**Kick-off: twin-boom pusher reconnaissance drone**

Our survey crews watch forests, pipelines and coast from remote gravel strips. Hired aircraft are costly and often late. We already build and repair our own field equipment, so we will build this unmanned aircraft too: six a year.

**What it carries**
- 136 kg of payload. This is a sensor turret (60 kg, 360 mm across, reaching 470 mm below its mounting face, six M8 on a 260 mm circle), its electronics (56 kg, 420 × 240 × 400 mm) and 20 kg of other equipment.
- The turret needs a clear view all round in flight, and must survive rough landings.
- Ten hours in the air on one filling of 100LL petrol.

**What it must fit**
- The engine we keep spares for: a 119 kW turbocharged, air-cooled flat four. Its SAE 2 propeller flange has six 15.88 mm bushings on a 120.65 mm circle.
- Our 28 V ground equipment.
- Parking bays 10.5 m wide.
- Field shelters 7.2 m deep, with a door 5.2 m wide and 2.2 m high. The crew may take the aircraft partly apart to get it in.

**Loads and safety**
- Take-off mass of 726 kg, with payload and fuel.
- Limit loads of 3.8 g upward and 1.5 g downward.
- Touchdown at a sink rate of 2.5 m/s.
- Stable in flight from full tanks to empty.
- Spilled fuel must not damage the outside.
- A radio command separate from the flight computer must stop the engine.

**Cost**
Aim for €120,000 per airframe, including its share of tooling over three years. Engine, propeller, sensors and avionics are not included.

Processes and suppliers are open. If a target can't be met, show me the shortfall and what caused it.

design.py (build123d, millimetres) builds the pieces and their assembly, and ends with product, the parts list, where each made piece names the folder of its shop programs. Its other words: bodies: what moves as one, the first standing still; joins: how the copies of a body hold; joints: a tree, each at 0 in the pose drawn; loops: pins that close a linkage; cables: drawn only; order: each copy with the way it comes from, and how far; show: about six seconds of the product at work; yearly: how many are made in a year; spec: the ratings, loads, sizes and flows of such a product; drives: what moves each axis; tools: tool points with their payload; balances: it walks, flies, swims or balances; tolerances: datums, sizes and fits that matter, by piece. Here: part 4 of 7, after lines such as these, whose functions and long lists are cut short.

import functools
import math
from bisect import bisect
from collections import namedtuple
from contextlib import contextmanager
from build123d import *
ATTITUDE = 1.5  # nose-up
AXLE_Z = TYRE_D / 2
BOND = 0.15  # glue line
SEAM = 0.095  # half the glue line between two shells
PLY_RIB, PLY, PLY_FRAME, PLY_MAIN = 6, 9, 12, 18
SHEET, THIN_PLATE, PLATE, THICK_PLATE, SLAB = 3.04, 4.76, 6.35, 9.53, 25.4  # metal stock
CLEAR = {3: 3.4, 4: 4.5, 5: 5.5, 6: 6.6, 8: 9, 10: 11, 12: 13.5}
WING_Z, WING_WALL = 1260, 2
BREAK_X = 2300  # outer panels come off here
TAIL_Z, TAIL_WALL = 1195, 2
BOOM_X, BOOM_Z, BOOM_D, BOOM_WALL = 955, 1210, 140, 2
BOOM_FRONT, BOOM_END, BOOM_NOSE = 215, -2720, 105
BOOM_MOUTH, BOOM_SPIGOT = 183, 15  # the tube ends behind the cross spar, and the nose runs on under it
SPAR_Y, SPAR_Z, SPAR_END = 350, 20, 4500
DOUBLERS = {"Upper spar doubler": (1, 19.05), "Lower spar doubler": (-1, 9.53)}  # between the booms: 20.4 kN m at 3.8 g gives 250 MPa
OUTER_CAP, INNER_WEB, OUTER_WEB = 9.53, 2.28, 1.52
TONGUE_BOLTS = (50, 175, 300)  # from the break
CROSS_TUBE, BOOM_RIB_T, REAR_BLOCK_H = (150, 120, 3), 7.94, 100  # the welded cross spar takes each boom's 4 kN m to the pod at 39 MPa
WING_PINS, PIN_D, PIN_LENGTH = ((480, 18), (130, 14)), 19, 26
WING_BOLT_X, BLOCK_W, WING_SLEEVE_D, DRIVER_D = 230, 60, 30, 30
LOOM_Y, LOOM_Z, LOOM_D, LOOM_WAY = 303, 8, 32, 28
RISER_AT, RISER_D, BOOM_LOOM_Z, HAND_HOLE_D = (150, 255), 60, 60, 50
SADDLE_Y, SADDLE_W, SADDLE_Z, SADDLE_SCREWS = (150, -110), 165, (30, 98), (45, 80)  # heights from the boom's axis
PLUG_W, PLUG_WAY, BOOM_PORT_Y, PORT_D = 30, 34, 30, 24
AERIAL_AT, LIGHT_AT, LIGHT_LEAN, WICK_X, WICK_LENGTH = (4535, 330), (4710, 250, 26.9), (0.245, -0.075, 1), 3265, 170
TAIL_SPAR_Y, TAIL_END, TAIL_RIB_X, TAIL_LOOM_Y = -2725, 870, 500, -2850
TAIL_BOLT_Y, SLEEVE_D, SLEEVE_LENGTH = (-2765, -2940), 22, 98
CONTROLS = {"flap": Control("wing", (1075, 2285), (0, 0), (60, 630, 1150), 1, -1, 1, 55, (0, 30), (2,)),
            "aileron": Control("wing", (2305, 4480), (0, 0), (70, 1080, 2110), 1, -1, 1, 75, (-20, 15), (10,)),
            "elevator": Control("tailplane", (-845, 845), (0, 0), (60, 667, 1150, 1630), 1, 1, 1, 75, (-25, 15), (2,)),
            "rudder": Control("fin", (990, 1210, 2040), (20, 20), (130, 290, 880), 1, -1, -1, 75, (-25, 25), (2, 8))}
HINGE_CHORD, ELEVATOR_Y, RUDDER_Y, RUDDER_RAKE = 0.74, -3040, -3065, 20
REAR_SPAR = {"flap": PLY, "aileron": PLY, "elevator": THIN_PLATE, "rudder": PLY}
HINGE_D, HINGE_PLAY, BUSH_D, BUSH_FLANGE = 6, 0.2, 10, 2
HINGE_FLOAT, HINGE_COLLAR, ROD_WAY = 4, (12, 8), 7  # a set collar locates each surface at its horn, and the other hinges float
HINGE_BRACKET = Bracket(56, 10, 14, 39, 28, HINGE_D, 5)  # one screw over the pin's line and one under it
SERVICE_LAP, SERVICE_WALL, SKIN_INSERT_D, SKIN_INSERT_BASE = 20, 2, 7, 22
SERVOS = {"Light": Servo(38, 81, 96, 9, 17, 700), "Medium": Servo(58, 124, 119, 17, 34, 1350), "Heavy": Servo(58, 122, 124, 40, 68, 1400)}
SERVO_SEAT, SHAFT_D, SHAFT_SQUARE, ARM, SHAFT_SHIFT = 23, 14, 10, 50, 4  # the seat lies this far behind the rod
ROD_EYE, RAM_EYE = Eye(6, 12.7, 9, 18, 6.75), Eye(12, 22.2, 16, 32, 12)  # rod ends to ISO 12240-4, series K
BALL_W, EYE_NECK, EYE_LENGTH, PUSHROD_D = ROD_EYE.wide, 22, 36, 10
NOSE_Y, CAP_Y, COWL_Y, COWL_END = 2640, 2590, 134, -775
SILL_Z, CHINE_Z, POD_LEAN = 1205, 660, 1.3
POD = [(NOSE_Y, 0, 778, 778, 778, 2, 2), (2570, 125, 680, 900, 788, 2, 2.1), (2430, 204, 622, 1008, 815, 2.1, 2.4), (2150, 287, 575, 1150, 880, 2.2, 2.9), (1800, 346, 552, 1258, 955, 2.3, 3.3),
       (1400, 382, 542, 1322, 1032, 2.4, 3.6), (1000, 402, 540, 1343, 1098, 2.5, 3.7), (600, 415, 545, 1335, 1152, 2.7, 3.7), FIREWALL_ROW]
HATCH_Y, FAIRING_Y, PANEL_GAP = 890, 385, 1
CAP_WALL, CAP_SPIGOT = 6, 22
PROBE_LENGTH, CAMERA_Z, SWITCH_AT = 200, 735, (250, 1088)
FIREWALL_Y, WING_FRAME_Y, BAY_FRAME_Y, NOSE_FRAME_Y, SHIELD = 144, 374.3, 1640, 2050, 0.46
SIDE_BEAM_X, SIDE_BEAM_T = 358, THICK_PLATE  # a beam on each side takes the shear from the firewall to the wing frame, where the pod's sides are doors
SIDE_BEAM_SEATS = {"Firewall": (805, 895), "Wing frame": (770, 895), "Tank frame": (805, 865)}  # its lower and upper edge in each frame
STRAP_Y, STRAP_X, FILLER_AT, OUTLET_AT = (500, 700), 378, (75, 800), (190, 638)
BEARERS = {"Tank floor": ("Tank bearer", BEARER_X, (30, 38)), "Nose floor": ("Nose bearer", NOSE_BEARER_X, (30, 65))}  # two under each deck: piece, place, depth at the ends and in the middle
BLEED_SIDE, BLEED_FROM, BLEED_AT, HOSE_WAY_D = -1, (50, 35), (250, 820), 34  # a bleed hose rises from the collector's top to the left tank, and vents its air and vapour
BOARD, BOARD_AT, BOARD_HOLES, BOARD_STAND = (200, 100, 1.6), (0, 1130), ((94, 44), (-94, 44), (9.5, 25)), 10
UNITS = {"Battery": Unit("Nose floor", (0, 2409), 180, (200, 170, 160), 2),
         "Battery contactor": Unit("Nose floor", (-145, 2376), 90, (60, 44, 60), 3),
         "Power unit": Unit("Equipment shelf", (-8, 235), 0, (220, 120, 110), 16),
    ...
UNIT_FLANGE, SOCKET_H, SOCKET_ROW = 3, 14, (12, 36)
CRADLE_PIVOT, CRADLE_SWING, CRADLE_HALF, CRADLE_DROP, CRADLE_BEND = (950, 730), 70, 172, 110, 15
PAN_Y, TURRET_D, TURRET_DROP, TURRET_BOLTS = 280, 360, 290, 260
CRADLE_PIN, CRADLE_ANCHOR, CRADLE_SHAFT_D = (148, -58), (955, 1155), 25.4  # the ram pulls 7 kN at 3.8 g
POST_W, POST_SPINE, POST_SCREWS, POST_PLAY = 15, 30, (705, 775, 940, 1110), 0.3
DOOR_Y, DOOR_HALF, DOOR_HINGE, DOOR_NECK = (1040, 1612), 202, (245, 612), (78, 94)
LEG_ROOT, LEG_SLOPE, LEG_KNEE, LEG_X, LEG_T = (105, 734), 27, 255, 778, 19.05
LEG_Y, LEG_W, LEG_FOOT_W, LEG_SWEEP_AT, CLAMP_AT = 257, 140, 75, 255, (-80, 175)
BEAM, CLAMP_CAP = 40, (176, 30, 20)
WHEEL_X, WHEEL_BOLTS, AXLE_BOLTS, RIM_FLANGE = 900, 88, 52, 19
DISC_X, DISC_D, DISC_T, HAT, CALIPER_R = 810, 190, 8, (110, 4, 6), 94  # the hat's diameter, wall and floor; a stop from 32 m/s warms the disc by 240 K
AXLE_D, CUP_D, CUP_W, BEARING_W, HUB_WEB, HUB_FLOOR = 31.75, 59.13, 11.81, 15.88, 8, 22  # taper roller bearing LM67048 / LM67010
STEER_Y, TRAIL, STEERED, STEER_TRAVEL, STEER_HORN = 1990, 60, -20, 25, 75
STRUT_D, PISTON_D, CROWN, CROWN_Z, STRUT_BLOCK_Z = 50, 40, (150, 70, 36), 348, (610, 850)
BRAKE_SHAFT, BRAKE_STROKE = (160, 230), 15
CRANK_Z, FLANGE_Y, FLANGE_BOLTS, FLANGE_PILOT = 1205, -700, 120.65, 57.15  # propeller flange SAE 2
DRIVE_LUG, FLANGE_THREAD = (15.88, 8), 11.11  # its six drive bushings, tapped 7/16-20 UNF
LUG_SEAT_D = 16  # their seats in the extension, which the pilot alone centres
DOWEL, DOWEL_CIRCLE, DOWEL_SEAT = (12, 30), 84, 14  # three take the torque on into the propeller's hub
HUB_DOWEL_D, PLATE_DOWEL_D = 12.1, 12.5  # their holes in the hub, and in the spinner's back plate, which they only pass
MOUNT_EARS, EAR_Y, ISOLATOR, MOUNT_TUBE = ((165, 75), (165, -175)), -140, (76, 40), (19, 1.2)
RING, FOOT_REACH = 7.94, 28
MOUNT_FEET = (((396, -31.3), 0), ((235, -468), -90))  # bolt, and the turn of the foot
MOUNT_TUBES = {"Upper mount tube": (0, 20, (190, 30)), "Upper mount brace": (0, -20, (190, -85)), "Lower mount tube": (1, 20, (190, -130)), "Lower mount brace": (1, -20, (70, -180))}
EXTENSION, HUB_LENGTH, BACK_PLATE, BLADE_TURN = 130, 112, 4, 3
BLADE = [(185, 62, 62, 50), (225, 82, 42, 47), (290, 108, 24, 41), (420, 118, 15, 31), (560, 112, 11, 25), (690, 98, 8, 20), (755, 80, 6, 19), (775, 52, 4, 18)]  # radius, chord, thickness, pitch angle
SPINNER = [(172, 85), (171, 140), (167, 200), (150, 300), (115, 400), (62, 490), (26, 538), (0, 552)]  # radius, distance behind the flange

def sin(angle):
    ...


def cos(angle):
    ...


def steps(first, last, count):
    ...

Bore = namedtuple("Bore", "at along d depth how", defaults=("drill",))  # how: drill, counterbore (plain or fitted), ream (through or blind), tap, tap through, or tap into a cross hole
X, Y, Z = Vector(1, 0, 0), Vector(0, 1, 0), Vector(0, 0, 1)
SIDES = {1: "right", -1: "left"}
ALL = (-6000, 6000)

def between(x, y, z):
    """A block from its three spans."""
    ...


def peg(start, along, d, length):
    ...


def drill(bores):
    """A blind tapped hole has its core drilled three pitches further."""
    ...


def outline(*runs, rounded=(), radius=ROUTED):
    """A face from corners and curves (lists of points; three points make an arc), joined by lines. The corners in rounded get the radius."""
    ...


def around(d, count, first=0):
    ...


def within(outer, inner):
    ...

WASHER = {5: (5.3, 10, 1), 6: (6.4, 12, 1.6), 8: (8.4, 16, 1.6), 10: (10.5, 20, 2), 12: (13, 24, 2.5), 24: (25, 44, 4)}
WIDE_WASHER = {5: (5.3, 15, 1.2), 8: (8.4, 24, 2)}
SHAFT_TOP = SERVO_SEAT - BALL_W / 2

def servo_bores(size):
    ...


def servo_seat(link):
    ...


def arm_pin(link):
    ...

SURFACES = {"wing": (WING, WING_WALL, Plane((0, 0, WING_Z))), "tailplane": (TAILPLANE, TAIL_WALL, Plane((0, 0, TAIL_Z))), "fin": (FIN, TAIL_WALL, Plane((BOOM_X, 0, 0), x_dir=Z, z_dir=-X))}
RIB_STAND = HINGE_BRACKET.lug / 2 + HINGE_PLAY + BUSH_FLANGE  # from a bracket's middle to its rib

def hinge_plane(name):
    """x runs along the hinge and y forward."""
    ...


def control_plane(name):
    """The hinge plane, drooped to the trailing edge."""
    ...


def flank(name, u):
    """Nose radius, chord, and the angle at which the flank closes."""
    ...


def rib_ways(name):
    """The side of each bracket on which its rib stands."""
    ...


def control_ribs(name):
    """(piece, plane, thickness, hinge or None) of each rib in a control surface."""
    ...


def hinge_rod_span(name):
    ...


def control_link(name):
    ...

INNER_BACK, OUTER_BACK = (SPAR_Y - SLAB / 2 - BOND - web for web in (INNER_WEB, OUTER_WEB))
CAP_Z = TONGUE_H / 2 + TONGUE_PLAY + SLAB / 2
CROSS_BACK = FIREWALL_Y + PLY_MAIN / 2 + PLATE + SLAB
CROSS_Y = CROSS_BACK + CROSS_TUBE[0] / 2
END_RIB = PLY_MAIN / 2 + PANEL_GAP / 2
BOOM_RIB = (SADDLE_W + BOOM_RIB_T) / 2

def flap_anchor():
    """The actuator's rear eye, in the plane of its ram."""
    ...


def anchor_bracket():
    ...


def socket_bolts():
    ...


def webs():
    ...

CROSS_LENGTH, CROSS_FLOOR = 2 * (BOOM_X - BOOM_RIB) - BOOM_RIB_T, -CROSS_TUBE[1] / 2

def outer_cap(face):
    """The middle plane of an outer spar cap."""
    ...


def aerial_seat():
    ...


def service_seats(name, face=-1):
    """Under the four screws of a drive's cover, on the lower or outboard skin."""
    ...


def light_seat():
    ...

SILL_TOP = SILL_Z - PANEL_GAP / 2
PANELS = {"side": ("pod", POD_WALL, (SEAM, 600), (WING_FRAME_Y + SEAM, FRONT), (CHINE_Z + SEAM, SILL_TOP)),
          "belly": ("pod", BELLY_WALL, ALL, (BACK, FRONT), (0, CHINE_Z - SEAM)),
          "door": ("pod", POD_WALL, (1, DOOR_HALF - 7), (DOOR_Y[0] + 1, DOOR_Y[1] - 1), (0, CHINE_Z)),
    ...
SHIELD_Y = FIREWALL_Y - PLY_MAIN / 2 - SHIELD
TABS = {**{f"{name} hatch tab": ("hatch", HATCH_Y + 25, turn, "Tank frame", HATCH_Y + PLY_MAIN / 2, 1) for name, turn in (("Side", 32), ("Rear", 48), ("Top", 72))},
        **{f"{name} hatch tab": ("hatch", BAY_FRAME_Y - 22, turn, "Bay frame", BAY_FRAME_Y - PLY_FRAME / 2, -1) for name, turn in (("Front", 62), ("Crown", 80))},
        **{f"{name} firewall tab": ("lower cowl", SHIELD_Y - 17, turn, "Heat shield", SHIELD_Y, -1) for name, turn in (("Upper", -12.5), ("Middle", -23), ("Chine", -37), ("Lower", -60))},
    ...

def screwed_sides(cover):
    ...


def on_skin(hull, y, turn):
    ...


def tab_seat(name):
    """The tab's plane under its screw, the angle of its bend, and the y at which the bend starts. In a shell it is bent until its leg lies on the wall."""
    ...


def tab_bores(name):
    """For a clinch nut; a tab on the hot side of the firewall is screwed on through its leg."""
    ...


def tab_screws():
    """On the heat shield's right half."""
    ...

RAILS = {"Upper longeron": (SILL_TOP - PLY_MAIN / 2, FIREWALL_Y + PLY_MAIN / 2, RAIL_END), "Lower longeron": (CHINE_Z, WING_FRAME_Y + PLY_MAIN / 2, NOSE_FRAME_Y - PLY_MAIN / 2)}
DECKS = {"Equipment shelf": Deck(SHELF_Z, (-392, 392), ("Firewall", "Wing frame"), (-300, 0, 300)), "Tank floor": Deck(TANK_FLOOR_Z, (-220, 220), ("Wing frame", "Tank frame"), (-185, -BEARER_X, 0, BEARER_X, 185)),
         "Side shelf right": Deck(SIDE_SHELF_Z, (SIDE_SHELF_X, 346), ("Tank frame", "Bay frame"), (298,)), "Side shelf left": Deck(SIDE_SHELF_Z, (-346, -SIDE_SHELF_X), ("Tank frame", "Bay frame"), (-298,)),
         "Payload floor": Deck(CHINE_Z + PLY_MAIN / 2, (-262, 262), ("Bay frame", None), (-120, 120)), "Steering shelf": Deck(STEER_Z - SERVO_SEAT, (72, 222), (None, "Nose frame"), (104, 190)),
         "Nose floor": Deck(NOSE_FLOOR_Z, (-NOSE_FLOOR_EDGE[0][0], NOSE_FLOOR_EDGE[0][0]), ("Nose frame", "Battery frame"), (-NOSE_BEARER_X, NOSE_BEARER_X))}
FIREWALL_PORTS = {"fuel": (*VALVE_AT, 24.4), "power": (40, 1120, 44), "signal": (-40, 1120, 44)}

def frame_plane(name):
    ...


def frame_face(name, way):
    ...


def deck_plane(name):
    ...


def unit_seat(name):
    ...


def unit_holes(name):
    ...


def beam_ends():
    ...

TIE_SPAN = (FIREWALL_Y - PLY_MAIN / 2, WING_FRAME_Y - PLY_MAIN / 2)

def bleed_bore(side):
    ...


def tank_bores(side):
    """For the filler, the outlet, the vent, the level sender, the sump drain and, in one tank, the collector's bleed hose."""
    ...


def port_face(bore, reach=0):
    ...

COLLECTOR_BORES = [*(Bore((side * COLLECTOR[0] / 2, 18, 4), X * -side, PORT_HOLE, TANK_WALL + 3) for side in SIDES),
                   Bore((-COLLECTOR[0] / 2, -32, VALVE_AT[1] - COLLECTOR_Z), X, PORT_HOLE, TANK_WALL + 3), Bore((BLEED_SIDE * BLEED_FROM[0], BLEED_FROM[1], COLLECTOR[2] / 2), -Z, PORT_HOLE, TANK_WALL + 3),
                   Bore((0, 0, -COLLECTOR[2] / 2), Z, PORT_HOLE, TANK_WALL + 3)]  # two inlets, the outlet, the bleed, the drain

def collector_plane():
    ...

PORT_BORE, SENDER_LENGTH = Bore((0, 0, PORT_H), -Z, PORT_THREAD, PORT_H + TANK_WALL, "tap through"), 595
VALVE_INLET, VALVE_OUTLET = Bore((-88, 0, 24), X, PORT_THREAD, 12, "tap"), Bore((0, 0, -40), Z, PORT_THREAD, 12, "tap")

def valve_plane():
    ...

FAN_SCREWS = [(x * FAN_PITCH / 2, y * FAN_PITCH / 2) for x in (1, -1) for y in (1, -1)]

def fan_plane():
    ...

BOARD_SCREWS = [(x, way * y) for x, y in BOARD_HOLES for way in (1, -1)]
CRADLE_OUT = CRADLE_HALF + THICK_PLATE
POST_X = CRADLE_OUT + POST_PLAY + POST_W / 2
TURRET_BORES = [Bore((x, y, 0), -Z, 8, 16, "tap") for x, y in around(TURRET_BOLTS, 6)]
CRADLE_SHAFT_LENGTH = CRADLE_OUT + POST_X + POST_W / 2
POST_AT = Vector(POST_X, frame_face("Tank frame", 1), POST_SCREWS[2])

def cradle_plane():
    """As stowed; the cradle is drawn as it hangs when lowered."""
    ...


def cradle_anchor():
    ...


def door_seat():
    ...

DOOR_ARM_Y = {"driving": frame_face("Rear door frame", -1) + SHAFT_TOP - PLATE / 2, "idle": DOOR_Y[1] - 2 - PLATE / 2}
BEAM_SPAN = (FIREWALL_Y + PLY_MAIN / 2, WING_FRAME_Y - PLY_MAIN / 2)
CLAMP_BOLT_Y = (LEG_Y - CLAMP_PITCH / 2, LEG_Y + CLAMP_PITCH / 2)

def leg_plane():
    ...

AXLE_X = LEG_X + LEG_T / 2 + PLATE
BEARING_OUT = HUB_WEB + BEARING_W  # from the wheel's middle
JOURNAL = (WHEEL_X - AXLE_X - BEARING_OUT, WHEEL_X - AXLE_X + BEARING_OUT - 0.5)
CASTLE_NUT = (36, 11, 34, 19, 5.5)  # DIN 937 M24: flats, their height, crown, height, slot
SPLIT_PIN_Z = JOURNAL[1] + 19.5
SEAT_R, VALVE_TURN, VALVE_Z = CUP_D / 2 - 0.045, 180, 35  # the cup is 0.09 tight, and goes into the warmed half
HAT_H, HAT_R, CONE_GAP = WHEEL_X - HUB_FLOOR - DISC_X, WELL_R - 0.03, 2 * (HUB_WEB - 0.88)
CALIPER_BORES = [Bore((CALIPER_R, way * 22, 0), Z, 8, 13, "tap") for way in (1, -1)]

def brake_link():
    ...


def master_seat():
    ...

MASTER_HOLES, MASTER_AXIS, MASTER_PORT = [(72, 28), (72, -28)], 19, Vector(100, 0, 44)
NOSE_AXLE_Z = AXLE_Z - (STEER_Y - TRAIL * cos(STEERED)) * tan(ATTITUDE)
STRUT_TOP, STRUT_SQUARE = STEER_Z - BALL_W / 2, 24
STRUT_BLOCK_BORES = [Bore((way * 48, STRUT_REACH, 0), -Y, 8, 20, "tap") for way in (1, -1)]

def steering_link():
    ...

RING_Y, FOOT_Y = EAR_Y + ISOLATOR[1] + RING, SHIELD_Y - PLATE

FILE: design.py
def mount_tube(name):
    """Its plane at the foot, its length and the mitre of both ends."""
    foot, across_foot, (x, z) = MOUNT_TUBES[name]
    (bolt_x, bolt_z), turn = MOUNT_FEET[foot]
    spot = Vector(-FOOT_REACH, across_foot).rotate(Axis.Z, turn)
    start = Vector(bolt_x + spot.X, FOOT_Y, CRANK_Z + bolt_z + spot.Y)
    run = Vector(x, RING_Y, CRANK_Z + z) - start
    return Plane(start, x_dir=Y - run * (run.Y / run.length**2), z_dir=run), run.length, run.get_angle(-Y)


def make_mount_tube(name):
    _, length, mitre = mount_tube(name)
    with BuildPart() as tube:
        with BuildSketch(Plane.XY.offset(-40)):
            Circle(MOUNT_TUBE[0] / 2)
            Circle(MOUNT_TUBE[0] / 2 - MOUNT_TUBE[1], mode=Mode.SUBTRACT)
        extrude(amount=length + 80)
        for z, keep in ((0, Keep.TOP), (length, Keep.BOTTOM)):
            split(bisect_by=Plane((0, 0, z), z_dir=(-sin(mitre), 0, cos(mitre))), keep=keep)
    return tube.part


PILOT_R = FLANGE_PILOT / 2
PROP_EXTENSION = [(PILOT_R + 0.8, 0), (74, 0), (75, 1), (75, EXTENSION - 1), (74, EXTENSION), (PILOT_R - 0.02, EXTENSION), (PILOT_R - 0.02, EXTENSION + 8), (PILOT_R - 1, EXTENSION + 9), (23, EXTENSION + 9), (23, 7), (PILOT_R, 7), (PILOT_R, 0.8)]
EXTENSION_SEAT = 30  # under the heads of the flange's screws
EXTENSION_BORES = [*(Bore((x, y, EXTENSION), -Z, d, depth, how) for d, depth, how in ((11.5, EXTENSION, "drill"), (18, EXTENSION - EXTENSION_SEAT, "counterbore")) for x, y in around(FLANGE_BOLTS, 6)),
                   *(Bore((x, y, EXTENSION), -Z, 10, 27, "tap") for x, y in around(FLANGE_BOLTS, 6, 30)),
                   *(Bore((x, y, 0), Z, LUG_SEAT_D, DRIVE_LUG[1] + 1, "fitted counterbore") for x, y in around(FLANGE_BOLTS, 6)), *(Bore((x, y, EXTENSION), -Z, DOWEL[0], DOWEL_SEAT + 1, "ream blind") for x, y in around(DOWEL_CIRCLE, 3, 30))]
HUB_Z = EXTENSION + BACK_PLATE
BLADE_Z = HUB_Z + HUB_LENGTH / 2
SPINNER_SCREW_Z = 120


def dowel_holes(d):
    return [Bore((x, y, EXTENSION), Z, d, DOWEL[1] - DOWEL_SEAT + 2) for x, y in around(DOWEL_CIRCLE, 3, 30)]


def make_propeller():
    with BuildPart() as propeller:
        with BuildPart(mode=Mode.PRIVATE) as blade:
            for radius, chord, thick, pitch in BLADE:
                with BuildSketch(Plane((radius, 0, BLADE_Z), x_dir=(0, cos(pitch), -sin(pitch)), z_dir=X)):
                    Ellipse(chord / 2 + 0.01, thick / 2)
            loft()
            add(peg((60, 0, BLADE_Z), X, BLADE[0][1] + 1, BLADE[0][0] - 59))
            add(peg((50, 0, BLADE_Z), X, 86, 80))
        add(peg((0, 0, HUB_Z), Z, 156, HUB_LENGTH))
        add(peg((0, 0, HUB_Z + HUB_LENGTH), Z, 84, 90))  # pitch piston
        with PolarLocations(0, 3):
            add(blade.part)
        drill([Bore((0, 0, HUB_Z), Z, FLANGE_PILOT, 8), *(Bore((x, y, HUB_Z), Z, 10.5, HUB_LENGTH) for x, y in around(FLANGE_BOLTS, 6, 30)), *dowel_holes(HUB_DOWEL_D)])
    return propeller.part


def spinner_body(inset):
    curve = Edge.make_spline([Vector(r, z) for r, z in SPINNER], [Y, -X])
    points = [curve @ t + (curve % t).rotate(Axis.Z, 90) * inset for t in steps(0, 1, 60)]
    return Solid.revolve(Plane.XZ * outline([(max(p.X, 0), p.Y) for p in points], (0, SPINNER[0][1])), 360, Axis.Z)


def spinner_screws():
    return [Plane((0, 0, SPINNER_SCREW_Z), z_dir=(cos(turn), sin(turn), 0)).offset(171.65) for first in (38, 82) for turn in (first, first + 120, first + 240)]


def blade_slots(width, round_end):
    slot = between((100, 200), (-width / 2, width / 2), (0, BLADE_Z))
    hole = peg((100, 0, BLADE_Z), X, 70, 100)
    return [(slot + hole if round_end else slot - hole).rotate(Axis.Z, turn) for turn in (0, 120, 240)]


def make_spinner():
    with BuildPart() as spinner:
        add(spinner_body(0))
        add([spinner_body(2), *blade_slots(70, True)], mode=Mode.SUBTRACT)
        drill([Bore(p.offset(2).origin, -p.z_dir, CLEAR[5], 8) for p in spinner_screws()])
    return spinner.part


def back_plate_bores():
    return [Bore(p.offset(-2).origin, -p.z_dir, 5, 10, "tap") for p in spinner_screws()]


def make_back_plate():
    """With its rim, and the fillers that close the slots before the blades."""
    with BuildPart() as plate:
        add(spinner_body(2.1) & between(ALL, ALL, (SPINNER_SCREW_Z - 10, HUB_Z)))
        add(peg((0, 0, EXTENSION), -Z, 322, 40), mode=Mode.SUBTRACT)
        for slot in blade_slots(68, False):
            add((spinner_body(0) - spinner_body(3)) & slot)
        drill([*back_plate_bores(), Bore((0, 0, EXTENSION), Z, FLANGE_PILOT, BACK_PLATE), *(Bore((x, y, EXTENSION), Z, 10.5, BACK_PLATE) for x, y in around(FLANGE_BOLTS, 6, 30)), *dowel_holes(PLATE_DOWEL_D)])
    return plate.part


# ---------------------------------------------------------------- the build sheet
# The steps below are written for the right-hand side, in the frame of the part at hand. They record where each copy stands, what holds it and how it goes in.

PLACES, BODIES, JOINS, JOINTS, LOOPS, DRIVES, CABLES, ORDER = {}, {"airframe": []}, [], [], [], [], [], []
NOW = {"frame": Plane.XY, "side": 1, "body": "airframe", "steps": ORDER}


@contextmanager
def working(frame=Plane.XY, **state):
    before = dict(NOW)
    NOW.update(state, frame=within(NOW["frame"], frame))
    yield
    NOW.update(before)


def direction(way):
    way = Vector(way).normalized()
    way = NOW["frame"].x_dir * way.X + NOW["frame"].y_dir * way.Y + NOW["frame"].z_dir * way.Z
    return Vector(way.X * NOW["side"], way.Y, way.Z).rotate(Axis.X, ATTITUDE)


def position(point):
    point = NOW["frame"].from_local_coords(point)
    return Vector(point.X * NOW["side"], point.Y, point.Z - AXLE_Z).rotate(Axis.X, ATTITUDE) + Z * AXLE_Z


def listed(vector, digits=4):
    return [round(v, digits) + 0.0 for v in vector]


def handed(name):
    return f"{name} {SIDES[NOW['side']]}"


def fit(piece, plane=Plane.XY, even="y", body=None):
    """One more copy. even is the piece's axis that turns over on the left side."""
    x, z = (direction(way) * (NOW["side"] if axis == even else 1) for way, axis in ((plane.x_dir, "x"), (plane.z_dir, "z")))
    PLACES.setdefault(piece, []).append(Plane(position(plane.origin), x_dir=x, z_dir=z).location)
    copy = f"{piece}-{len(PLACES[piece])}"
    BODIES.setdefault(body or NOW["body"], []).append(copy)
    return copy


def flat(piece, plane=Plane.XY):
    return fit(piece, plane, "z")


def facing(point, way):
    return Plane(point, z_dir=way)


def put(copies, way=None, travel=0, then=(), **words):
    step = {"put": [copies] if isinstance(copies, str) else list(copies), **words}
    if then:
        step["path"] = [listed(direction(move) * Vector(move).length) for move in (Vector(way) * travel, *then)]
    elif way:
        step.update({"from": listed(direction(way), 7), "travel": travel})
    NOW["steps"].append(step)
    return copies


@contextmanager
def group(name, way=None, travel=0, then=()):
    """What is built aside and goes in as one."""
    name, aside = name if NOW["side"] > 0 else f"{name}, left", []
    with working(steps=aside):
        yield
    NOW["steps"].append({"group": name, "steps": aside})
    put(f"@{name}", way, travel, then)


def join(copy, *others, how="glue"):
    JOINS.extend([copy, other, how] for other in others)
    return copy


def fasten(piece, points, way, travel=None, then=()):
    """Screws, nuts, washers or inserts that bear at the points and come from that way."""
    length = piece.rpartition("x")[2]
    return put([fit(piece, facing(point, way)) for point in points], way, travel or 15 + (int(length) if length.isdigit() else 15), then)


def bolt(d, length, points, way, then=()):
    """Cap screws on washers."""
    fasten(f"Washer M{d}", points, way, 10, then)
    fasten(f"Cap screw M{d}x{length}", [Vector(point) + Vector(way) * WASHER[d][2] for point in points], way, None, then)


def lock_nuts(d, points, way):
    fasten(f"Washer M{d}", points, way)
    fasten(f"Lock nut M{d}", [Vector(point) + Vector(way) * WASHER[d][2] for point in points], way)


def bonded(piece, points, way, panel, travel=30):
    for copy in fasten(piece, points, way, travel):
        join(copy, panel)


def joint(name, moves, at, axis, on=None, kind="hinge", **words):
    JOINTS.append({"name": name, "type": kind, "on": on or NOW["body"], "moves": moves, "at": listed(position(at)), "axis": listed(direction(axis) * (NOW["side"] if kind == "hinge" else 1), 7), **words})


def loop(first, second, at, axis):
    LOOPS.append({"between": [first, second], "at": listed(position(at)), "axis": listed(direction(axis), 7)})


def drive(name, by, rated, peak, speed, **words):
    DRIVES.append({"joint": name, "by": by, "rated": round(rated, 1), "peak": round(peak, 1), "speed": speed, **words})


def fit_servo(size, seat, thick, body, arm, turn=0, square="Servo arm", screw="Button screw M5x16"):
    """A servo behind a plate of that thickness, and its arm; the arm's body takes the shaft."""
    with working(seat):
        unit = put([fit(f"{size} servo"), fit(f"{size} servo shaft", Plane(Rot(Z=turn)), body=body)], -Z, 40)
        fasten(screw, [Vector(bore.at) + Z * thick for bore in servo_bores(size)], Z)
        with working(body=body):
            if arm:
                put(flat(square, Plane(Location((0, 0, SHAFT_TOP - PLATE / 2), turn))), Z, 20)
                fix_arm()
    return unit


def fix_arm():
    fasten("Washer M5", [(0, 0, SHAFT_TOP)], Z, 10)
    fasten("Button screw M5x10", [(0, 0, SHAFT_TOP + WASHER[5][2])], Z)


def link_servo(name, link, thick, **fitting):
    reach = arm_pin(link) - Vector(*link.shaft)
    return fit_servo(link.servo, servo_seat(link), thick, f"{name} arm", True, math.degrees(math.atan2(reach.Y, reach.X)) - link.turn, **fitting)


def fit_pushrod(name, link, driven, way=None):
    """The rod between a servo's arm and what it drives, and the joints of that four-bar."""
    first, second = arm_pin(link), Vector(*link.pin)
    along, ends = (second - first).normalized(), ((first, 1, f"{name} arm"), (second, -1, driven))
    with working(link.plane):
        with group(f"{name} rod", way or Y * link.side, 40), working(body=f"{name} rod"):
            put(fit(f"Pushrod {link.rod}", facing(first + along * EYE_NECK, along)))
            for pin, sense, body in ends:
                fasten("Thin nut M6", [pin + along * sense * EYE_NECK], along * -sense, 10)
                put([fit("Rod end", Plane(pin, x_dir=along * sense, z_dir=Z), "z"), fit("Rod end ball", Plane(pin), body=body)], along * -sense, 30)
        for pin, _, body in ends:
            with working(body=body):
                fasten("Cap screw M6x16", [pin + Z * BALL_W / 2], Z, 20)
        joint(f"{name} servo", f"{name} arm", link.shaft, Z)
        joint(f"{name} rod", f"{name} rod", first, Z, on=f"{name} arm")
        loop(f"{name} rod", driven, second, Z)


def fit_actuator(name, piece, anchor, pin, axis, stroke, driven, way, travel):
    """A linear actuator between two bolts; its motor lies toward the axis."""
    along = (pin - anchor).normalized()
    rear, front = (Plane(point, x_dir=along, z_dir=axis) for point in (anchor, pin))
    unit = [fit(piece, rear, body=f"{name} actuator"), fit(f"{piece} ram", front, body=f"{name} ram")]
    put([*unit, fit(f"{piece} ball", facing(anchor, X)), fit(f"{piece} ball", front, body=driven)], way, travel)
    joint(f"{name} actuator", f"{name} actuator", anchor, axis)
    joint(f"{name} ram", f"{name} ram", pin, along, on=f"{name} actuator", kind="slide", range=stroke)
    loop(f"{name} ram", driven, pin, axis)
    return unit


def fit_bracket(plane, wall):
    """A bracket and the two screws that come through the wall behind it; on plywood they have wide washers."""
    with working(plane):
        put(flat("Hinge bracket", Plane((0, 0, 0), x_dir=Z, z_dir=-X)), -Y, 20)
        feet, soft = [Vector(0, HINGE_BRACKET.reach + wall, way * HINGE_BRACKET.pitch / 2) for way in (1, -1)], wall == PLY
        if soft:
            fasten("Wide washer M5", feet, Y, 10)
        fasten(f"Button screw M5x{20 if soft else 16}", [foot + Y * WIDE_WASHER[5][2] * soft for foot in feet], Y)


def pour(core, *others, even="x"):
    join(put(fit(core, even=even), in_place="poured"), *others)


def fit_service_cover(name, skin):
    seats, even = service_seats(name), "z" if name == "rudder" else "x"
    for seat in seats:
        bonded("Skin insert", [seat.offset(-SURFACES[CONTROLS[name].surface][1] - 0.1).origin], -seat.z_dir, skin, 8)
    put(fit(f"{name.title()} cover" if name == "elevator" else handed(f"{name.title()} cover"), even=even), -Z, 20)
    for seat in seats:
        fasten("Button screw M4x8", [seat.offset(BOND + SERVICE_WALL).origin], seat.z_dir, 10)


def fit_web(piece, way=None, travel=0, plane=None):
    return put(flat(piece, plane or webs()[piece].plane), way, travel)


def fit_rear_spar(name, way, travel, then=()):
    with group(f"{name} spar", way, travel, then):
        spar = fit_web(f"{name.title()} spar")
        for u in CONTROLS[name].hinges:
            fit_bracket(within(hinge_plane(name), Plane((u, 0, 0))), REAR_SPAR[name])
    return spar


def moving(name):
    return name if name == "elevator" else f"{SIDES[NOW['side']]} {name}"


def fit_servo_rib(name, way, travel):
    with group(f"{name} servo", way, travel):
        rib = fit_web(f"{name.title()} servo rib")
        unit, servo = link_servo(moving(name), control_link(name), PLY_RIB), SERVOS[control_link(name).servo]
    drive(moving(name), unit, servo.rated * CONTROLS[name].reach / ARM, servo.peak * CONTROLS[name].reach / ARM, 60)
    return rib


def hang_control(name):
    """Bonds a control surface round its ribs, hangs it on its rod and links it to its servo."""
    control, body, hinge = CONTROLS[name], moving(name), hinge_plane(name)
    skins = [f"{name.title()} skin {'A' if face * NOW['side'] > 0 else 'B'}" for face in (-1, 1)]
    with working(control_plane(name), body=body), group(name, -Y, *((24, [(0, 0, -120)]) if name == "rudder" else (120,))):
        lower, ribs = put(flat(skins[0])), []
        for piece, plane, thick, k in control_ribs(name):
            ribs.append(put(flat(piece, plane), Z, 120))
            if k is not None:
                bonded("Hinge bush", [plane.origin - X * rib_ways(name)[k] * thick / 2], X * -rib_ways(name)[k], ribs[-1], 12)
        upper = join(put(flat(skins[1]), Z, 120), lower, *ribs)
        join(lower, *ribs)
        pour(f"{name.title()} core", lower, upper, *ribs[-2:], even="z")
        if name in ("aileron", "rudder"):
            fit_wick(name, upper if name == "aileron" else lower)
    first, last = hinge_rod_span(name)
    collar = control.hinges[control.horn] + control.way * (RIB_STAND + PLATE + HINGE_PLAY + HINGE_COLLAR[1] / 2)
    with working(hinge):
        put(fit("Hinge collar", Plane((collar - HINGE_COLLAR[1] / 2, 0, 0), x_dir=Z, z_dir=X)), Z, 80)
        put(fit(f"{name.title()} hinge rod", facing((first, 0, 0), X)), X * (-1 if name == "aileron" else 1), last - first + 160)
        fasten("Set screw M4x4", [(u, 0, HINGE_BRACKET.height / 2) for u in (*control.hinges, collar)], Z, 60)
        joint(body, body, (control.hinges[control.horn], 0, 0), X, range=list(control.travel))
    if name != "flap":
        fit_pushrod(body, control_link(name), body)


def fit_wick(name, skin):
    face = 1 if name == "aileron" else -1
    u = WICK_X - CONTROLS[name].stations[0] - 10 if name == "aileron" else 104

    def point(u, ahead):
        radius, chord, lean = flank(name, u)
        return Vector(u, ahead - chord, face * (radius + (ahead - chord) * sin(lean)) / cos(lean))
    middle = point(u, 32)
    normal = (point(u + 5, 32) - middle).cross(point(u, 37) - middle).normalized() * face
    forward = (point(u, 37) - middle).rotate(Axis((0, 0, 0), normal), 0 if name == "aileron" else -12)
    join(put(fit("Static wick", Plane(middle + normal * 0.1, x_dir=forward.cross(normal), z_dir=normal), "x"), normal, 30), skin)


def wing_skin(panel, face):
    return put(fit(handed(f"{panel} {'upper' if face > 0 else 'lower'} skin"), even="x"), Z * face, 200)


def build_cross_spar():
    """The weldment that carries both booms, with their saddles."""
    tube, parts = put(fit("Cross spar", Plane((0, CROSS_Y, SPAR_Z)))), {}
    for side in SIDES:
        with working(side=side):
            join(put(flat("Rear wing block", Plane((WING_BOLT_X, CROSS_BACK - SLAB / 2, SPAR_Z), x_dir=X, z_dir=-Y)), -Y, 30), tube, how="weld")
            inner = join(fit_web("Boom rib", X, 30), tube, how="weld")
            stub = join(put(fit("Cross spar stub", Plane((BOOM_X, CROSS_Y, SPAR_Z)), "x"), X, 30), inner, how="weld")
            parts[side] = [inner, join(fit_web("Boom rib", X, 30, Plane.YZ.offset(BOOM_X + BOOM_RIB)), stub, how="weld"), stub]
    for side, (*ribs, stub) in parts.items():
        with working(side=side):
            join(fasten("Loom grommet", [(BOOM_X - SADDLE_W / 2, LOOM_Y, LOOM_Z)], X, SADDLE_W / 2 + 2, [(0, 0, -100)])[0], ribs[0])
            bonded("Loom grommet", [(BOOM_X + BOOM_RIB + BOOM_RIB_T / 2, LOOM_Y, LOOM_Z)], X, ribs[1], 15)
            bonded("Port grommet", [(BOOM_X, CROSS_BACK, BOOM_LOOM_Z)], -Y, stub, 15)
            bonded("Riser grommet", [(*RISER_AT, SPAR_Z + CROSS_FLOOR)], -Z, tube, 15)
            for y in SADDLE_Y:
                join(put(flat("Boom saddle", Plane((BOOM_X, y, BOOM_Z - WING_Z), x_dir=X, z_dir=-Y)), Z, 120), *ribs)
                for way in (1, -1):
                    fasten("Button screw M6x20", [(BOOM_X + way * (BOOM_RIB + BOOM_RIB_T / 2), y, BOOM_Z - WING_Z + z) for z in SADDLE_SCREWS], X * way)
    return tube, parts


def build_centre_wing():
    caps = [put(fit("Inner spar cap", Plane((0, SPAR_Y, SPAR_Z - CAP_Z))))]
    blocks = put([flat("Wing block", Plane((side * WING_BOLT_X, SPAR_Y, SPAR_Z), x_dir=X, z_dir=-Y)) for side in SIDES], Z, 40)
    caps.append(put(fit("Inner spar cap", Plane((0, SPAR_Y, SPAR_Z + CAP_Z))), Z, 40))
    for cap, (name, (face, thick)) in zip(caps[::-1], DOUBLERS.items()):
        caps.append(join(put(fit(name, Plane((0, SPAR_Y, SPAR_Z + face * (CAP_Z + (SLAB + thick) / 2 + SEAM)))), Z * face, 40), cap))
    spars = {}
    for side, block in zip(SIDES, blocks):
        with working(side=side):
            front = fit_web("Inner front web", Y, 30)
            with group("rear spar web", -Y, 30):
                back = fit_web("Inner rear web")
                fit_bracket(anchor_bracket(), INNER_WEB)
            spars[side] = [join(web, block, *caps) for web in (front, back)]
            fasten("Cap screw M6x40", [(x, 2 * SPAR_Y - INNER_BACK, z) for x, z in socket_bolts()], Y)
            fasten("Lock nut M6", [(x, INNER_BACK, z) for x, z in socket_bolts()], -Y, 15)
    with group("cross spar", -Y, 60):
        tube, welded = build_cross_spar()
    for side, (front, back) in spars.items():
        with working(side=side):
            *boom_ribs, stub = welded[side]
            root = join(fit_web("Root rib", -Y, 60), tube)
            ribs, noses = [fit_web(rib, -Y, 60) for rib in ("Flap bay rib", "Flap ram rib", "Inner end rib")], [fit_web(rib, Y, 60) for rib in ("Root nose rib", "Inner end nose rib")]
            join(back, tube, stub, *boom_ribs, *ribs), join(front, *noses)
            fit_break(-1, ribs[-1], noses[-1])
            inside = [front, back, root, *boom_ribs, *ribs, *noses]
            lower = join(wing_skin("Inner", -1), *inside)
            link, flap = control_link("flap"), moving("flap")
            fit_service_cover("flap", lower)
            pin, axis = link.plane.from_local_coords(link.pin), link.plane.z_dir
            unit = fit_actuator(flap, "Flap actuator", flap_anchor(), pin, -axis, [-30, 0], flap, Z, 150)
            drive(flap, unit, 1.3 * CONTROLS["flap"].reach * cos(20), 1.6 * CONTROLS["flap"].reach * cos(20), 11, brake=True)
            fasten("Cap screw M6x30", [flap_anchor() + X * BALL_W / 2], X)
            fasten("Lock nut M6", [flap_anchor() - X * (BALL_W / 2 + HINGE_BRACKET.lug)], -X, 15)
            spar = join(fit_rear_spar("flap", Z, 150), boom_ribs[1], *ribs, lower)
            hang_control("flap")
            with working(body=flap):
                fasten("Cap screw M6x16", [pin + axis * BALL_W / 2], axis, 20)
            upper = join(wing_skin("Inner", 1), lower, spar, *inside)
            for core, walls in (("Inner nose core", [front]), ("Root core", [tube]), ("Flap bay core", [back, spar])):
                pour(handed(core), lower, upper, *walls)


def fit_break(way, rib, nose):
    """The pins' bushes and the loom's plug in the ribs on one side of the break."""
    x = BREAK_X + way * (END_RIB + PLY_MAIN / 2)
    bonded("Loom plug", [(x, LOOM_Y, LOOM_Z)], X * way, rib)
    return [join(fasten("Wing pin bush", [(x, y, z)], X * way)[0], seat) for (y, z), seat in zip(WING_PINS, (nose, rib))]

def build_outer_wing():
    tongue = put(flat("Spar tongue", Plane((BREAK_X, SPAR_Y, SPAR_Z), x_dir=X, z_dir=-Y)))
    back = join(fit_web("Outer rear web", -Y, 30), tongue)
    caps = [join(put(fit("Outer spar cap", outer_cap(face)), Y, 40), tongue) for face in (1, -1)]
    front = join(fit_web("Outer front web", Y, 30), tongue, *caps)
    join(back, *caps)
    fasten("Cap screw M8x40", [(BREAK_X + x, 2 * SPAR_Y - OUTER_BACK, SPAR_Z) for x in TONGUE_BOLTS], Y)
    fasten("Lock nut M8", [(BREAK_X + x, OUTER_BACK, SPAR_Z) for x in TONGUE_BOLTS], -Y)
    ribs = [fit_web(rib, -Y, 60) for rib in ("Outer root rib", "Mid rib", "Outer rib", "Tip rib")] + [fit_servo_rib("aileron", -Y, 60)]
    noses = [fit_web(rib, Y, 60) for rib in ("Outer root nose rib", "Outer nose rib")]
    join(back, *ribs), join(front, *noses)
    for (y, z), bush in zip(WING_PINS, fit_break(1, ribs[0], noses[0])):
        join(put(fit("Wing pin", facing((BREAK_X + PANEL_GAP / 2, y, z), -X)), X, 60), bush)
    spar = join(fit_rear_spar("aileron", -Y, 200), *ribs)
    with group("outer lower skin", -Z, 200):
        lower = join(wing_skin("Outer", -1), front, back, spar, *ribs, *noses)
        fit_service_cover("aileron", lower)
    upper = join(wing_skin("Outer", 1), lower, front, back, spar, *ribs, *noses)
    for core, walls in (("Outer nose core", [front]), ("Mid core", [back, spar]), ("Tip core", [back, spar])):
        pour(handed(core), lower, upper, *walls)
    for piece, seat in (("Blade aerial", aerial_seat()), ("Tip light", light_seat())):
        join(put(fit(piece, seat, "x"), seat.z_dir, 40), upper)  # bedded in sealant
    hang_control("aileron")


def build_tailplane():
    front, ribs = fit_web("Tailplane spar"), []
    for side in SIDES:
        with working(side=side):
            ribs += [fit_web(rib, -Y, 40) for rib in ("Tailplane rib", "Tailplane end rib")]
            if side < 0:
                bonded("Loom plug", [(TAIL_END - THICK_PLATE, TAIL_LOOM_Y, 0)], -X, ribs[-1])
    ribs.append(fit_servo_rib("elevator", Z, 120))
    spars = [join(spar, *ribs) for spar in (front, fit_rear_spar("elevator", -Y, 40))]
    for y, way in ((TAIL_SPAR_Y + THIN_PLATE / 2, Y), (ELEVATOR_Y + HINGE_BRACKET.reach, -Y)):
        fasten("Button screw M5x16", [(x, y, z) for x, z, _ in webs()["Tailplane spar"].holes], way)
    with group("tailplane lower skin", -Z, 80):
        lower = join(put(flat("Tailplane lower skin")), *spars, *ribs)
        fit_service_cover("elevator", lower)
    pour("Tailplane core", lower, join(put(flat("Tailplane upper skin"), Z, 120), lower, *spars, *ribs), *spars)
    hang_control("elevator")


def build_boom():
    """In the fin's frame: x up, y forward, z inboard."""
    outboard = put(flat(handed("Outboard fin skin")))
    fit_service_cover("rudder", outboard)
    with group("boom", Z, 150):
        boom = put(fit("Boom", Plane((BOOM_Z, BOOM_END, 0), x_dir=X, z_dir=Y)))
        spar = join(fit_web("Fin spar", -Y, 30), boom, how="weld")
        keel = join(put(flat("Keel plate"), -Y, 200), boom, spar)
        for y in SADDLE_Y[::-1]:
            join(put(fit("Boom plug", Plane((BOOM_Z, y, 0), x_dir=X, z_dir=Y)), Y, 360), boom)
        join(put(fit("Boom nose", Plane((BOOM_Z, BOOM_MOUTH, 0), x_dir=X, z_dir=Y)), Y, 30), boom)
        bonded("Boom connector", [(BOOM_Z + BOOM_D / 2, BOOM_PORT_Y, 0)], X, boom)
    ribs = [fit_web("Fin foot rib", Z, 80), fit_web("Fin rib", Z, 80), fit_servo_rib("rudder", Z, 120)]
    spars = [spar, join(fit_rear_spar("rudder", Vector(0, -0.96, 0.28), 6, [(0, 0, 80)]), *ribs[1:])]
    inboard = join(put(flat(handed("Inboard fin skin")), Z, 150), outboard, boom, *spars, *ribs)
    join(outboard, boom, *spars, *ribs)
    pour("Fin core", outboard, inboard, *spars, even="z")
    for sleeve in put([fit("Tailplane sleeve", facing((TAIL_Z, y, BOOM_X - TAIL_END), -Z)) for y in TAIL_BOLT_Y], Z, 120):
        join(sleeve, keel, inboard)
    hang_control("rudder")


def fit_frame(name, way=Y, travel=60):
    return put(flat(name, frame_plane(name)), way, travel)


def fit_deck(name, way=Y, travel=40, then=()):
    """A deck with the inserts, the servo and the units that it carries."""
    with group(name.lower(), way, travel, then):
        deck = put(flat(name, deck_plane(name)))
        seats = [unit_seat(n).from_local_coords((*at, -PLY)) for n, u in UNITS.items() if u.deck == name for at in unit_holes(n)]
        if name == "Equipment shelf":
            seats += [master_seat().from_local_coords((*at, -PLY)) for at in MASTER_HOLES]
            drive("brake", link_servo("brake", brake_link(), PLY), SERVOS["Heavy"].rated / ARM * 1000, SERVOS["Heavy"].peak / ARM * 1000, 60)
        if name == "Steering shelf":
            drive("steering", link_servo("steering", steering_link(), PLY, screw="Low head screw M5x16"), SERVOS["Heavy"].rated * STEER_HORN / ARM, SERVOS["Heavy"].peak * STEER_HORN / ARM, 40)
        if name in BEARERS:
            piece, x, _ = BEARERS[name]
            for bearer in put([flat(piece, Plane.YZ.offset(side * x)) for side in SIDES], -Z, 20):
                join(bearer, deck)
        if seats:
            bonded("Deck insert", seats, -Z, deck)
        for unit_name in (n for n, u in UNITS.items() if u.deck == name != "Equipment shelf"):
            fit_unit(unit_name)
    return deck


def fit_unit(name, travel=40):
    with working(unit_seat(name)):
        put(fit(name), Z, travel)
        fasten("Button screw M5x10", [(*at, UNIT_FLANGE) for at in unit_holes(name)], Z)


def build_wheel(name, disc_side):
    """About z, its middle at the origin; a main wheel's brake disc lies toward -z."""
    axle = NOW["body"]
    with working(body=name):
        for way in (-1, 1):
            if way > 0:
                tyre = put(fit("Tyre"), Z, 80)
                put(fit("Bearing spacer", Plane((0, 0, -CONE_GAP / 2)), body=axle), Z, 80)  # lapped on assembly for 0.05 of end play
            with group(f"{name} half {way}", Z if way > 0 else None, 80), working(Plane((0, 0, 0), x_dir=X, z_dir=Z * way)):
                half, seat = put(fit("Wheel half")), Plane((0, 0, HUB_WEB))
                cup, _ = put([fit("Wheel bearing cup", seat), fit("Wheel bearing cone", seat, body=axle)], Z, 50)
                join(cup, half, how="press")
        turned = Plane(Rot(Z=VALVE_TURN))
        join(put(fit("Tyre valve", turned), -turned.x_dir, 9, [(0, 0, 40)]), tyre)  # it is part of the inner tube
        floor = -HUB_FLOOR
        if disc_side:
            put(fit("Brake disc", Plane((0, 0, floor), x_dir=X, z_dir=-Z)), -Z, 40)
            floor -= HAT[2]
        fasten("Cap screw M8x60" if disc_side else "Button screw M8x55", [(*at, floor) for at in around(WHEEL_BOLTS, 3)], -Z)
        fasten("Lock nut M8", [(*at, HUB_FLOOR) for at in around(WHEEL_BOLTS, 3)], Z, 40)


def build_main_leg():
    put(fit(handed("Main leg")))
    for s in CLAMP_AT:
        put(fit("Gear beam", Plane((s, sum(BEAM_SPAN) / 2, (LEG_T + BEAM) / 2)), "x"), Z, 30)
        put(fit("Clamp cap", Plane((s, LEG_Y, -(LEG_T + CLAMP_CAP[2]) / 2), x_dir=Y, z_dir=Z)), -Z, 30)
        bolt(10, 80, [(s, y, LEG_T / 2 + BEAM) for y in CLAMP_BOLT_Y], Z)


def fit_main_wheel():
    """About the axle, with x aft and z outboard."""
    name = f"{SIDES[NOW['side']]} wheel"
    put(flat("Caliper plate", Plane((0, 0, -PLATE / 2))), Z, 20)
    put(fit("Main axle"), Z, 20)
    bolt(8, 40, [(*at, -PLATE - LEG_T) for at in around(AXLE_BOLTS, 4, 45)], -Z)
    with group(name, Z, 160), working(Plane((0, 0, WHEEL_X - AXLE_X))):
        build_wheel(name, True)
    fasten("Washer M24", [(0, 0, JOURNAL[1] + 0.5)], Z, 50)
    put(fit("Castle nut M24", Plane((0, 0, JOURNAL[1] + 0.5 + WASHER[24][2]))), Z, 50)
    put(fit("Split pin", Plane((CASTLE_NUT[2] / 2, 0, SPLIT_PIN_Z), x_dir=Y, z_dir=X)), X, 32, [(0, 0, 40)])
    put(fit("Brake caliper"), X, 60)
    fasten("Cap screw M8x16", [(*bore.at[:2], -PLATE) for bore in CALIPER_BORES], -Z)
    joint(name, name, (0, 0, WHEEL_X - AXLE_X), Z)


def steered():
    return working(Plane(Location((0, STEER_Y, 0), STEERED)), body="nose leg")


def build_nose_frame():
    frame = fit_frame("Nose frame", None)
    for z, way in zip(STRUT_BLOCK_Z, (-1, 1)):
        block = put(flat("Strut block", Plane((0, STEER_Y, z + SLAB / 2))), -Y, 30)
        bonded("Strut bush", [(0, STEER_Y, z + SLAB / 2 + way * SLAB / 2)], Z * way, block, 40)
        put(flat("Backing plate", Plane((0, frame_face("Nose frame", 1) + PLATE / 2, z + SLAB / 2), x_dir=X, z_dir=-Y)), Y, 20)
        fasten("Cap screw M8x40", [(bore.at[0], frame_face("Nose frame", 1) + PLATE, z + SLAB / 2) for bore in STRUT_BLOCK_BORES], Y)
    with working(fan_plane()):
        bonded("Frame insert", [(*at, -PLY_MAIN) for at in FAN_SCREWS], -Z, frame)
        put(fit("Avionics fan"), Z, 30)
        fasten("Button screw M5x10", [(*at, UNIT_FLANGE) for at in FAN_SCREWS], Z)
    with steered():
        put([fit("Nose strut"), fit("Nose strut piston")], -Z, 340)
        put(flat("Steering arm", Plane(Location((0, 0, STRUT_TOP - PLATE / 2), -90))), Z, 20)
        fasten("Strut washer", [(0, 0, STRUT_TOP + SHEET / 2)], Z, 10)
        fasten("Cap screw M10x25", [(0, 0, STRUT_TOP + SHEET)], Z)
    join(fit_deck("Steering shelf", -Y), frame)
    fit_pushrod("steering", steering_link(), "nose leg", Z)
    joint("steering", "nose leg", (0, STEER_Y, STRUT_BLOCK_Z[0]), Z, range=[-STEER_TRAVEL - STEERED, STEER_TRAVEL - STEERED])
    return frame


def fit_nose_wheel():
    put(fit("Fork crown", Plane((0, 0, CROWN_Z))), -Z, 50)
    fasten("Cap screw M8x80", [(0, CROWN[1] / 2, CROWN_Z)], Y)
    fasten("Lock nut M8", [(0, -CROWN[1] / 2, CROWN_Z)], -Y)
    axle = Plane((0, -TRAIL, NOSE_AXLE_Z), x_dir=Y, z_dir=X)
    for side in SIDES:
        put(flat("Fork plate", Plane.YZ.offset(side * (CROWN[0] + THICK_PLATE) / 2)), X * side, 20)
        fasten("Cap screw M8x25", [(side * (CROWN[0] / 2 + THICK_PLATE), y, CROWN_Z) for y in (20, -20)], X * side)
    with working(axle):
        with group("nose wheel and axle", -Y, 260):
            build_wheel("nose wheel", False)
            put(fit("Nose axle", Plane((0, 0, -CROWN[0] / 2))), Z, 160)
            for way in (1, -1):
                fasten("Axle spacer", [(0, 0, way * BEARING_OUT)], Z * way, 60)
        for way in (1, -1):
            bolt(10, 25, [(0, 0, way * (CROWN[0] / 2 + THICK_PLATE))], Z * way)
        joint("nose wheel", "nose wheel", (0, 0, 0), Z)


def fit_tabs(support, copy):
    for name, (cover, *_, carrier, _, way) in TABS.items():
        for side in screwed_sides(cover) if carrier == support else ():
            with working(side=side):
                seat = tab_seat(name)[0]
                with group(name.lower(), Y * way if way else -seat.z_dir, 15), working(seat):
                    tab = put(fit(name, even="x"))
                    join(fasten("Clinch nut", [(0, 0, -SHEET)], -Z, 10)[0], tab, how="press")
                for bore in tab_bores(name)[1:]:
                    fasten("Button screw M5x16", [seat.from_local_coords(bore.at) - Y * SHEET], -Y)
                if support != "Heat shield":
                    join(tab, copy)


def fit_ports(bores, tank):
    """They are spin-welded into the wall."""
    for bore in bores:
        join(fasten("Tank port", [bore.at], -bore.along, 15)[0], tank, how="weld")


def fit_fuel_valve():
    with working(valve_plane()):
        with group("fuel valve", Z, 60):
            put(fit("Fuel valve"))
            fasten("Hose end", [VALVE_INLET.at], -VALVE_INLET.along, 15)
        fasten("Washer M24", [(0, 0, -PLY_MAIN - SHIELD)], -Z)
        fasten("Thin nut M24", [(0, 0, -PLY_MAIN - SHIELD - WASHER[24][2])], -Z)
        fasten("Hose end", [VALVE_OUTLET.at], -VALVE_OUTLET.along, 15)


def screw_cover(cover, proud=0):
    for panel, y, turn, *_ in TABS.values():
        for side in screwed_sides(cover) if panel == cover else ():
            with working(side=side):
                skin = on_skin(PANELS[cover][0], y, turn)
                fasten("Button screw M4x10", [skin.offset(proud).origin], skin.z_dir, 12)


def fit_fittings(name, frame, way):
    """What spreads the legs' and the wing's loads into a main frame; way looks into the bay."""
    join(put(flat("Gear plate", Plane.XZ.offset(-frame_face(name, way) - way * PLATE / 2)), Y * way, 20), frame)
    bonded("Wing sleeve", [(side * WING_BOLT_X, frame_face(name, -1), WING_Z + SPAR_Z) for side in SIDES], Y, frame)
    for side in SIDES:
        with working(side=side):
            join(put(flat("Wing plate", Plane.XZ.offset(-frame_face(name, 1) - PLATE / 2)), Y, 20), frame)
    fit_tabs(name, frame)


def build_pod():
    frames = {"Firewall": fit_frame("Firewall", None)}
    firewall, front = frames["Firewall"], frame_face("Firewall", 1)
    shield = join(fit_frame("Heat shield", -Y), firewall)
    (tie_x, tie_z), (foot_x, foot_z) = ((x, CRANK_Z + z) for (x, z), _ in MOUNT_FEET)
    bonded("Mount insert", [(side * foot_x, front, foot_z) for side in SIDES], Y, firewall)
    ties = {side: join(put(fit("Mount tie", Plane((side * tie_x, sum(TIE_SPAN) / 2, tie_z))), Y, 30), firewall) for side in SIDES}
    bonded("Frame insert", [(side * p.X, front, p.Z) for p in tab_screws() for side in SIDES], Y, firewall)
    fit_fittings("Firewall", firewall, 1)
    bonded("Firewall connector", [(FIREWALL_PORTS[port][0], SHIELD_Y, FIREWALL_PORTS[port][1]) for port in ("power", "signal")], -Y, firewall, 40)
    fit_fuel_valve()
    bonded("Frame insert", [unit_seat(n).from_local_coords((*at, -PLY_MAIN - SHIELD)) for n, u in UNITS.items() if u.deck == "Firewall" for at in unit_holes(n)], Y, firewall)
    for side in SIDES:
        with working(side=side):
            with group("main leg", Y, 400), working(leg_plane()):
                build_main_leg()
            bolt(12, 35, [(p.X, SHIELD_Y, p.Z) for p in beam_ends()], -Y)
    decks = {"Equipment shelf": fit_deck("Equipment shelf")}
    with working(master_seat()):
        put([fit("Master cylinder"), fit("Master cylinder piston", body="brake piston")], Z, 60)
        fasten("Button screw M5x10", [(*at, UNIT_FLANGE) for at in MASTER_HOLES], Z)
        joint("brake", "brake piston", (0, 0, MASTER_AXIS), X, kind="slide", range=[0, BRAKE_STROKE])
    fit_pushrod("brake", brake_link(), "brake piston", Z)
    with group("wing frame", Y, 260):
        frames["Wing frame"] = fit_frame("Wing frame", None)
        fit_fittings("Wing frame", frames["Wing frame"], -1)
        with working(collector_plane()):
            fit_ports(COLLECTOR_BORES, join(put(fit("Collector tank"), -Y, 30), frames["Wing frame"]))
            for bore in COLLECTOR_BORES[:-1]:
                fasten("Hose end", [port_face(bore)], -bore.along, 15)
        with working(board_plane()):
            fasten("Board spacer", [(*at, -BOARD_STAND) for at in BOARD_SCREWS], Z, 10)
            put(fit("Servo board"), Z, 20)
            fasten("Cap screw M3x35", [(*at, BOARD[2]) for at in BOARD_SCREWS], Z)
            fasten("Lock nut M3", [(*at, -BOARD_STAND - PLY_MAIN) for at in BOARD_SCREWS], -Z, 15)
    bolt(12, 35, [(side * p.X, frame_face("Wing frame", 1), p.Z) for p in beam_ends() for side in SIDES], Y)
    bolt(10, 45, [(side * tie_x, frame_face("Wing frame", 1), tie_z) for side in SIDES], Y)
    side_beams = put([flat("Side beam", Plane.YZ.offset(side * SIDE_BEAM_X)) for side in SIDES], Y, 270)
    decks["Tank floor"], posts = fit_deck("Tank floor"), {}
    with group("tank frame", Y, 60):
        frames["Tank frame"] = fit_frame("Tank frame", None)
        for side in SIDES:
            with working(side=side):
                posts[side] = put(flat("Cradle post", Plane(POST_AT, x_dir=Z, z_dir=-X)), Y, 20)
                heads = [Vector(POST_X, frame_face("Tank frame", -1), z) for z in POST_SCREWS]
                fasten("Wide washer M8", heads, -Y, 10)
                fasten("Button screw M8x35", [head - Y * WIDE_WASHER[8][2] for head in heads], -Y)
        fit_tabs("Tank frame", frames["Tank frame"])
    for beam in side_beams:
        join(beam, *(frames[name] for name in SIDE_BEAM_SEATS))
    fit_turret(posts)
    decks.update({name: fit_deck(name) for name in ("Side shelf right", "Side shelf left")})
    frames["Bay frame"] = fit_frame("Bay frame")
    fit_tabs("Bay frame", frames["Bay frame"])
    lower_rails = []
    for side in SIDES:
        with working(side=side):
            lower_rails.append(join(put(flat("Lower longeron", Plane.XY.offset(CHINE_Z)), X, 120), frames["Wing frame"], frames["Tank frame"], frames["Bay frame"]))
            with group("upper longeron", X, 120):
                rail = join(put(flat("Upper longeron", Plane.XY.offset(RAILS["Upper longeron"][0]))), ties[side], *frames.values())
                bonded("Frame insert", [(STRAP_X, y, SILL_TOP - PLY_MAIN) for y in STRAP_Y], -Z, rail)
    decks["Payload floor"] = join(fit_deck("Payload floor", Y, 14, [(0, 0, 6), (0, 420, 0)]), *lower_rails)
    for name, deck in decks.items():
        join(deck, *(frames[frame] for frame in DECKS[name].frames if frame))
    with group("nose frame", Y, 200):
        frames["Nose frame"] = join(build_nose_frame(), *lower_rails)
    nose_floor = fit_deck("Nose floor")
    frames["Battery frame"] = fit_frame("Battery frame")
    for name in DECKS["Nose floor"].frames:
        fit_tabs(name, join(frames[name], nose_floor, "Nose bearer-1", "Nose bearer-2"))
    fit_tanks(decks["Tank floor"])
    with group("belly", -Z, 330):
        build_belly(frames)
    with group("right side", X, 450):
        sides = [put(fit("Pod side right"))]
        with group("nose cap", -X, 130):
            cap = put(fit("Nose cap"))
            join(put(fit("Nose camera", facing((0, CAP_Y - CAP_WALL, CAMERA_Z), Y)), -Y, 50), cap)
    sides.append(put(fit("Pod side left"), -X, 450))
    for shell in sides:
        join(shell, "Belly pan-1", cap, *(frame for name, frame in frames.items() if name != "Firewall"))
    join(*sides)
    bonded("Air data probe", [(0, CAP_Y, POD[0][4])], Y, cap, 90)
    for side in SIDES:
        with working(side=side), working(Plane((AXLE_X, 0, AXLE_Z), x_dir=-Y, z_dir=X)):
            fit_main_wheel()
    with steered():
        fit_nose_wheel()
    return frames, sides, shield


def board_plane():
    return Plane((BOARD_AT[0], frame_face("Wing frame", -1) - BOARD_STAND, BOARD_AT[1]), x_dir=X, z_dir=-Y)


def build_belly(frames):
    belly, units = join(put(fit("Belly pan")), *frames.values()), {}
    with group("rear door frame", Z, 120):
        join(fit_frame("Rear door frame", None), belly)
        for side in SIDES:
            with working(side=side):
                units[side] = fit_servo("Light", door_seat(), PLY, moving("door"), False)
    front = join(fit_frame("Front door frame", Z, 120), belly)
    for side in SIDES:
        with working(side=side):
            door, pivot = moving("door"), Vector(DOOR_HINGE[0], frame_face("Front door frame", 1), DOOR_HINGE[1])
            bonded("Hinge bush", [pivot], Y, front, 12)
            with working(body=door):
                arms = [put(flat(f"Door {kind} arm", Plane((DOOR_HINGE[0], y, DOOR_HINGE[1]), x_dir=X, z_dir=-Y)), Y * way, 20, [(0, 0, 150)]) for (kind, y), way in zip(DOOR_ARM_Y.items(), (1, -1))]
                with working(door_seat()):
                    fix_arm()
                fasten("Door pivot screw", [pivot + Y * BUSH_FLANGE], Y, 26)
                join(put(fit(handed("Belly door"), even="x"), -Z, 60), *arms)
            joint(door, door, pivot, -Y, range=[0, 90])
            drive(door, units[side], SERVOS["Light"].rated, SERVOS["Light"].peak, 160)


def fit_equipment():
    fit_unit("Power unit", 500)
    for name in ("Fuel pump", "Standby fuel pump"):
        fit_unit(name)


def fit_tanks(floor):
    filler, outlet, vent, sender, drain = tank_bores(1)
    for side in SIDES:
        bleeds = [bleed_bore(1)] * (side == BLEED_SIDE)
        with working(side=side):
            with group("fuel tank", Z, 700):
                tank = join(put(fit(handed("Fuel tank"), even="x")), floor)  # bedded in sealant, under the straps
                fit_ports((outlet, vent, sender, drain, *bleeds), tank)
                join(fasten("Filler cap", [filler.at], Z, 40)[0], tank, how="weld")
                fasten("Vent valve", [port_face(vent)], Z, 40)
                fasten("Level sender", [port_face(sender)], Z, SENDER_LENGTH + 20)
            fasten("Hose end", [port_face(outlet)], -Y, 40)
            for bore in bleeds:
                fasten("Hose end", [port_face(bore)], -Y, 60, [(0, 0, -75), (300, 0, 0)])  # it comes in under the side beam
            fasten("Sump drain", [port_face(drain)], -Z, 70)
    fasten("Sump drain", [collector_plane().from_local_coords(port_face(COLLECTOR_BORES[-1]))], -Z, 70)
    for y in STRAP_Y:
        put(flat("Tank strap", Plane((0, y, SILL_TOP + THICK_PLATE / 2))), Z, 20)
        fasten("Button screw M5x16", [(side * STRAP_X, y, SILL_TOP + THICK_PLATE) for side in SIDES], Z)


def fit_turret(posts):
    with group("turret", Y, 200), working(cradle_plane(), body="cradle"):
        cradle = put(fit("Turret cradle"))
        join(put(fit("Cradle shaft", facing((CRADLE_OUT - CRADLE_SHAFT_LENGTH, *CRADLE_PIN), X)), -X, CRADLE_SHAFT_LENGTH), cradle)
        with working(Plane((0, PAN_Y, -CRADLE_DROP))):
            base, yoke, ball = put([fit("Turret base"), fit("Turret yoke", body="turret"), fit("Turret ball", Plane((0, 0, -TURRET_DROP)), body="sensor ball")], -Z, 50)
            bolt(8, 25, [Vector(bore.at) + Z * THICK_PLATE for bore in TURRET_BORES], Z)
            joint("pan", "turret", (0, 0, -70), Z, after={"right door": 90, "left door": 90, "cradle": -CRADLE_SWING})
            joint("tilt", "sensor ball", (0, 0, -TURRET_DROP), X, on="turret", range=[-110, 10])
        drive("pan", [base, yoke], 6, 12, 60)
        drive("tilt", [yoke, ball], 6, 12, 60)
    joint("cradle", "cradle", (0, *CRADLE_PIVOT), X, range=[-CRADLE_SWING, 0], after={"right door": 90, "left door": 90})
    for side, post in posts.items():
        bonded("Cradle pivot screw", [(side * (POST_X + POST_W / 2), *CRADLE_PIVOT)], X * side, post, 45)  # with retaining compound; the nut seats on the shoulder and leaves the cradle free
        lock_nuts(10, [(side * (POST_X + POST_W / 2 - 25), *CRADLE_PIVOT)], X * -side)
    pin = cradle_plane().from_local_coords((cradle_anchor().X, *CRADLE_PIN))
    unit = fit_actuator("cradle", "Cradle actuator", cradle_anchor(), pin, -X, [0, 185], "cradle", Y, 60)
    drive("cradle", unit, 4.5 * 125, 5.4 * 125, 4.5, brake=True)  # 4.5 kN on an arm of 125 at least, at 12 mm/s
    fasten("Ram screw", [cradle_anchor() - X * RAM_EYE.wide / 2], -X, 48)
    lock_nuts(10, [cradle_anchor() + X * (RAM_EYE.wide / 2 + POST_W)], X)
    with working(body="cradle"):
        fasten("Ram screw", [pin - X * RAM_EYE.wide / 2], -X, 48)
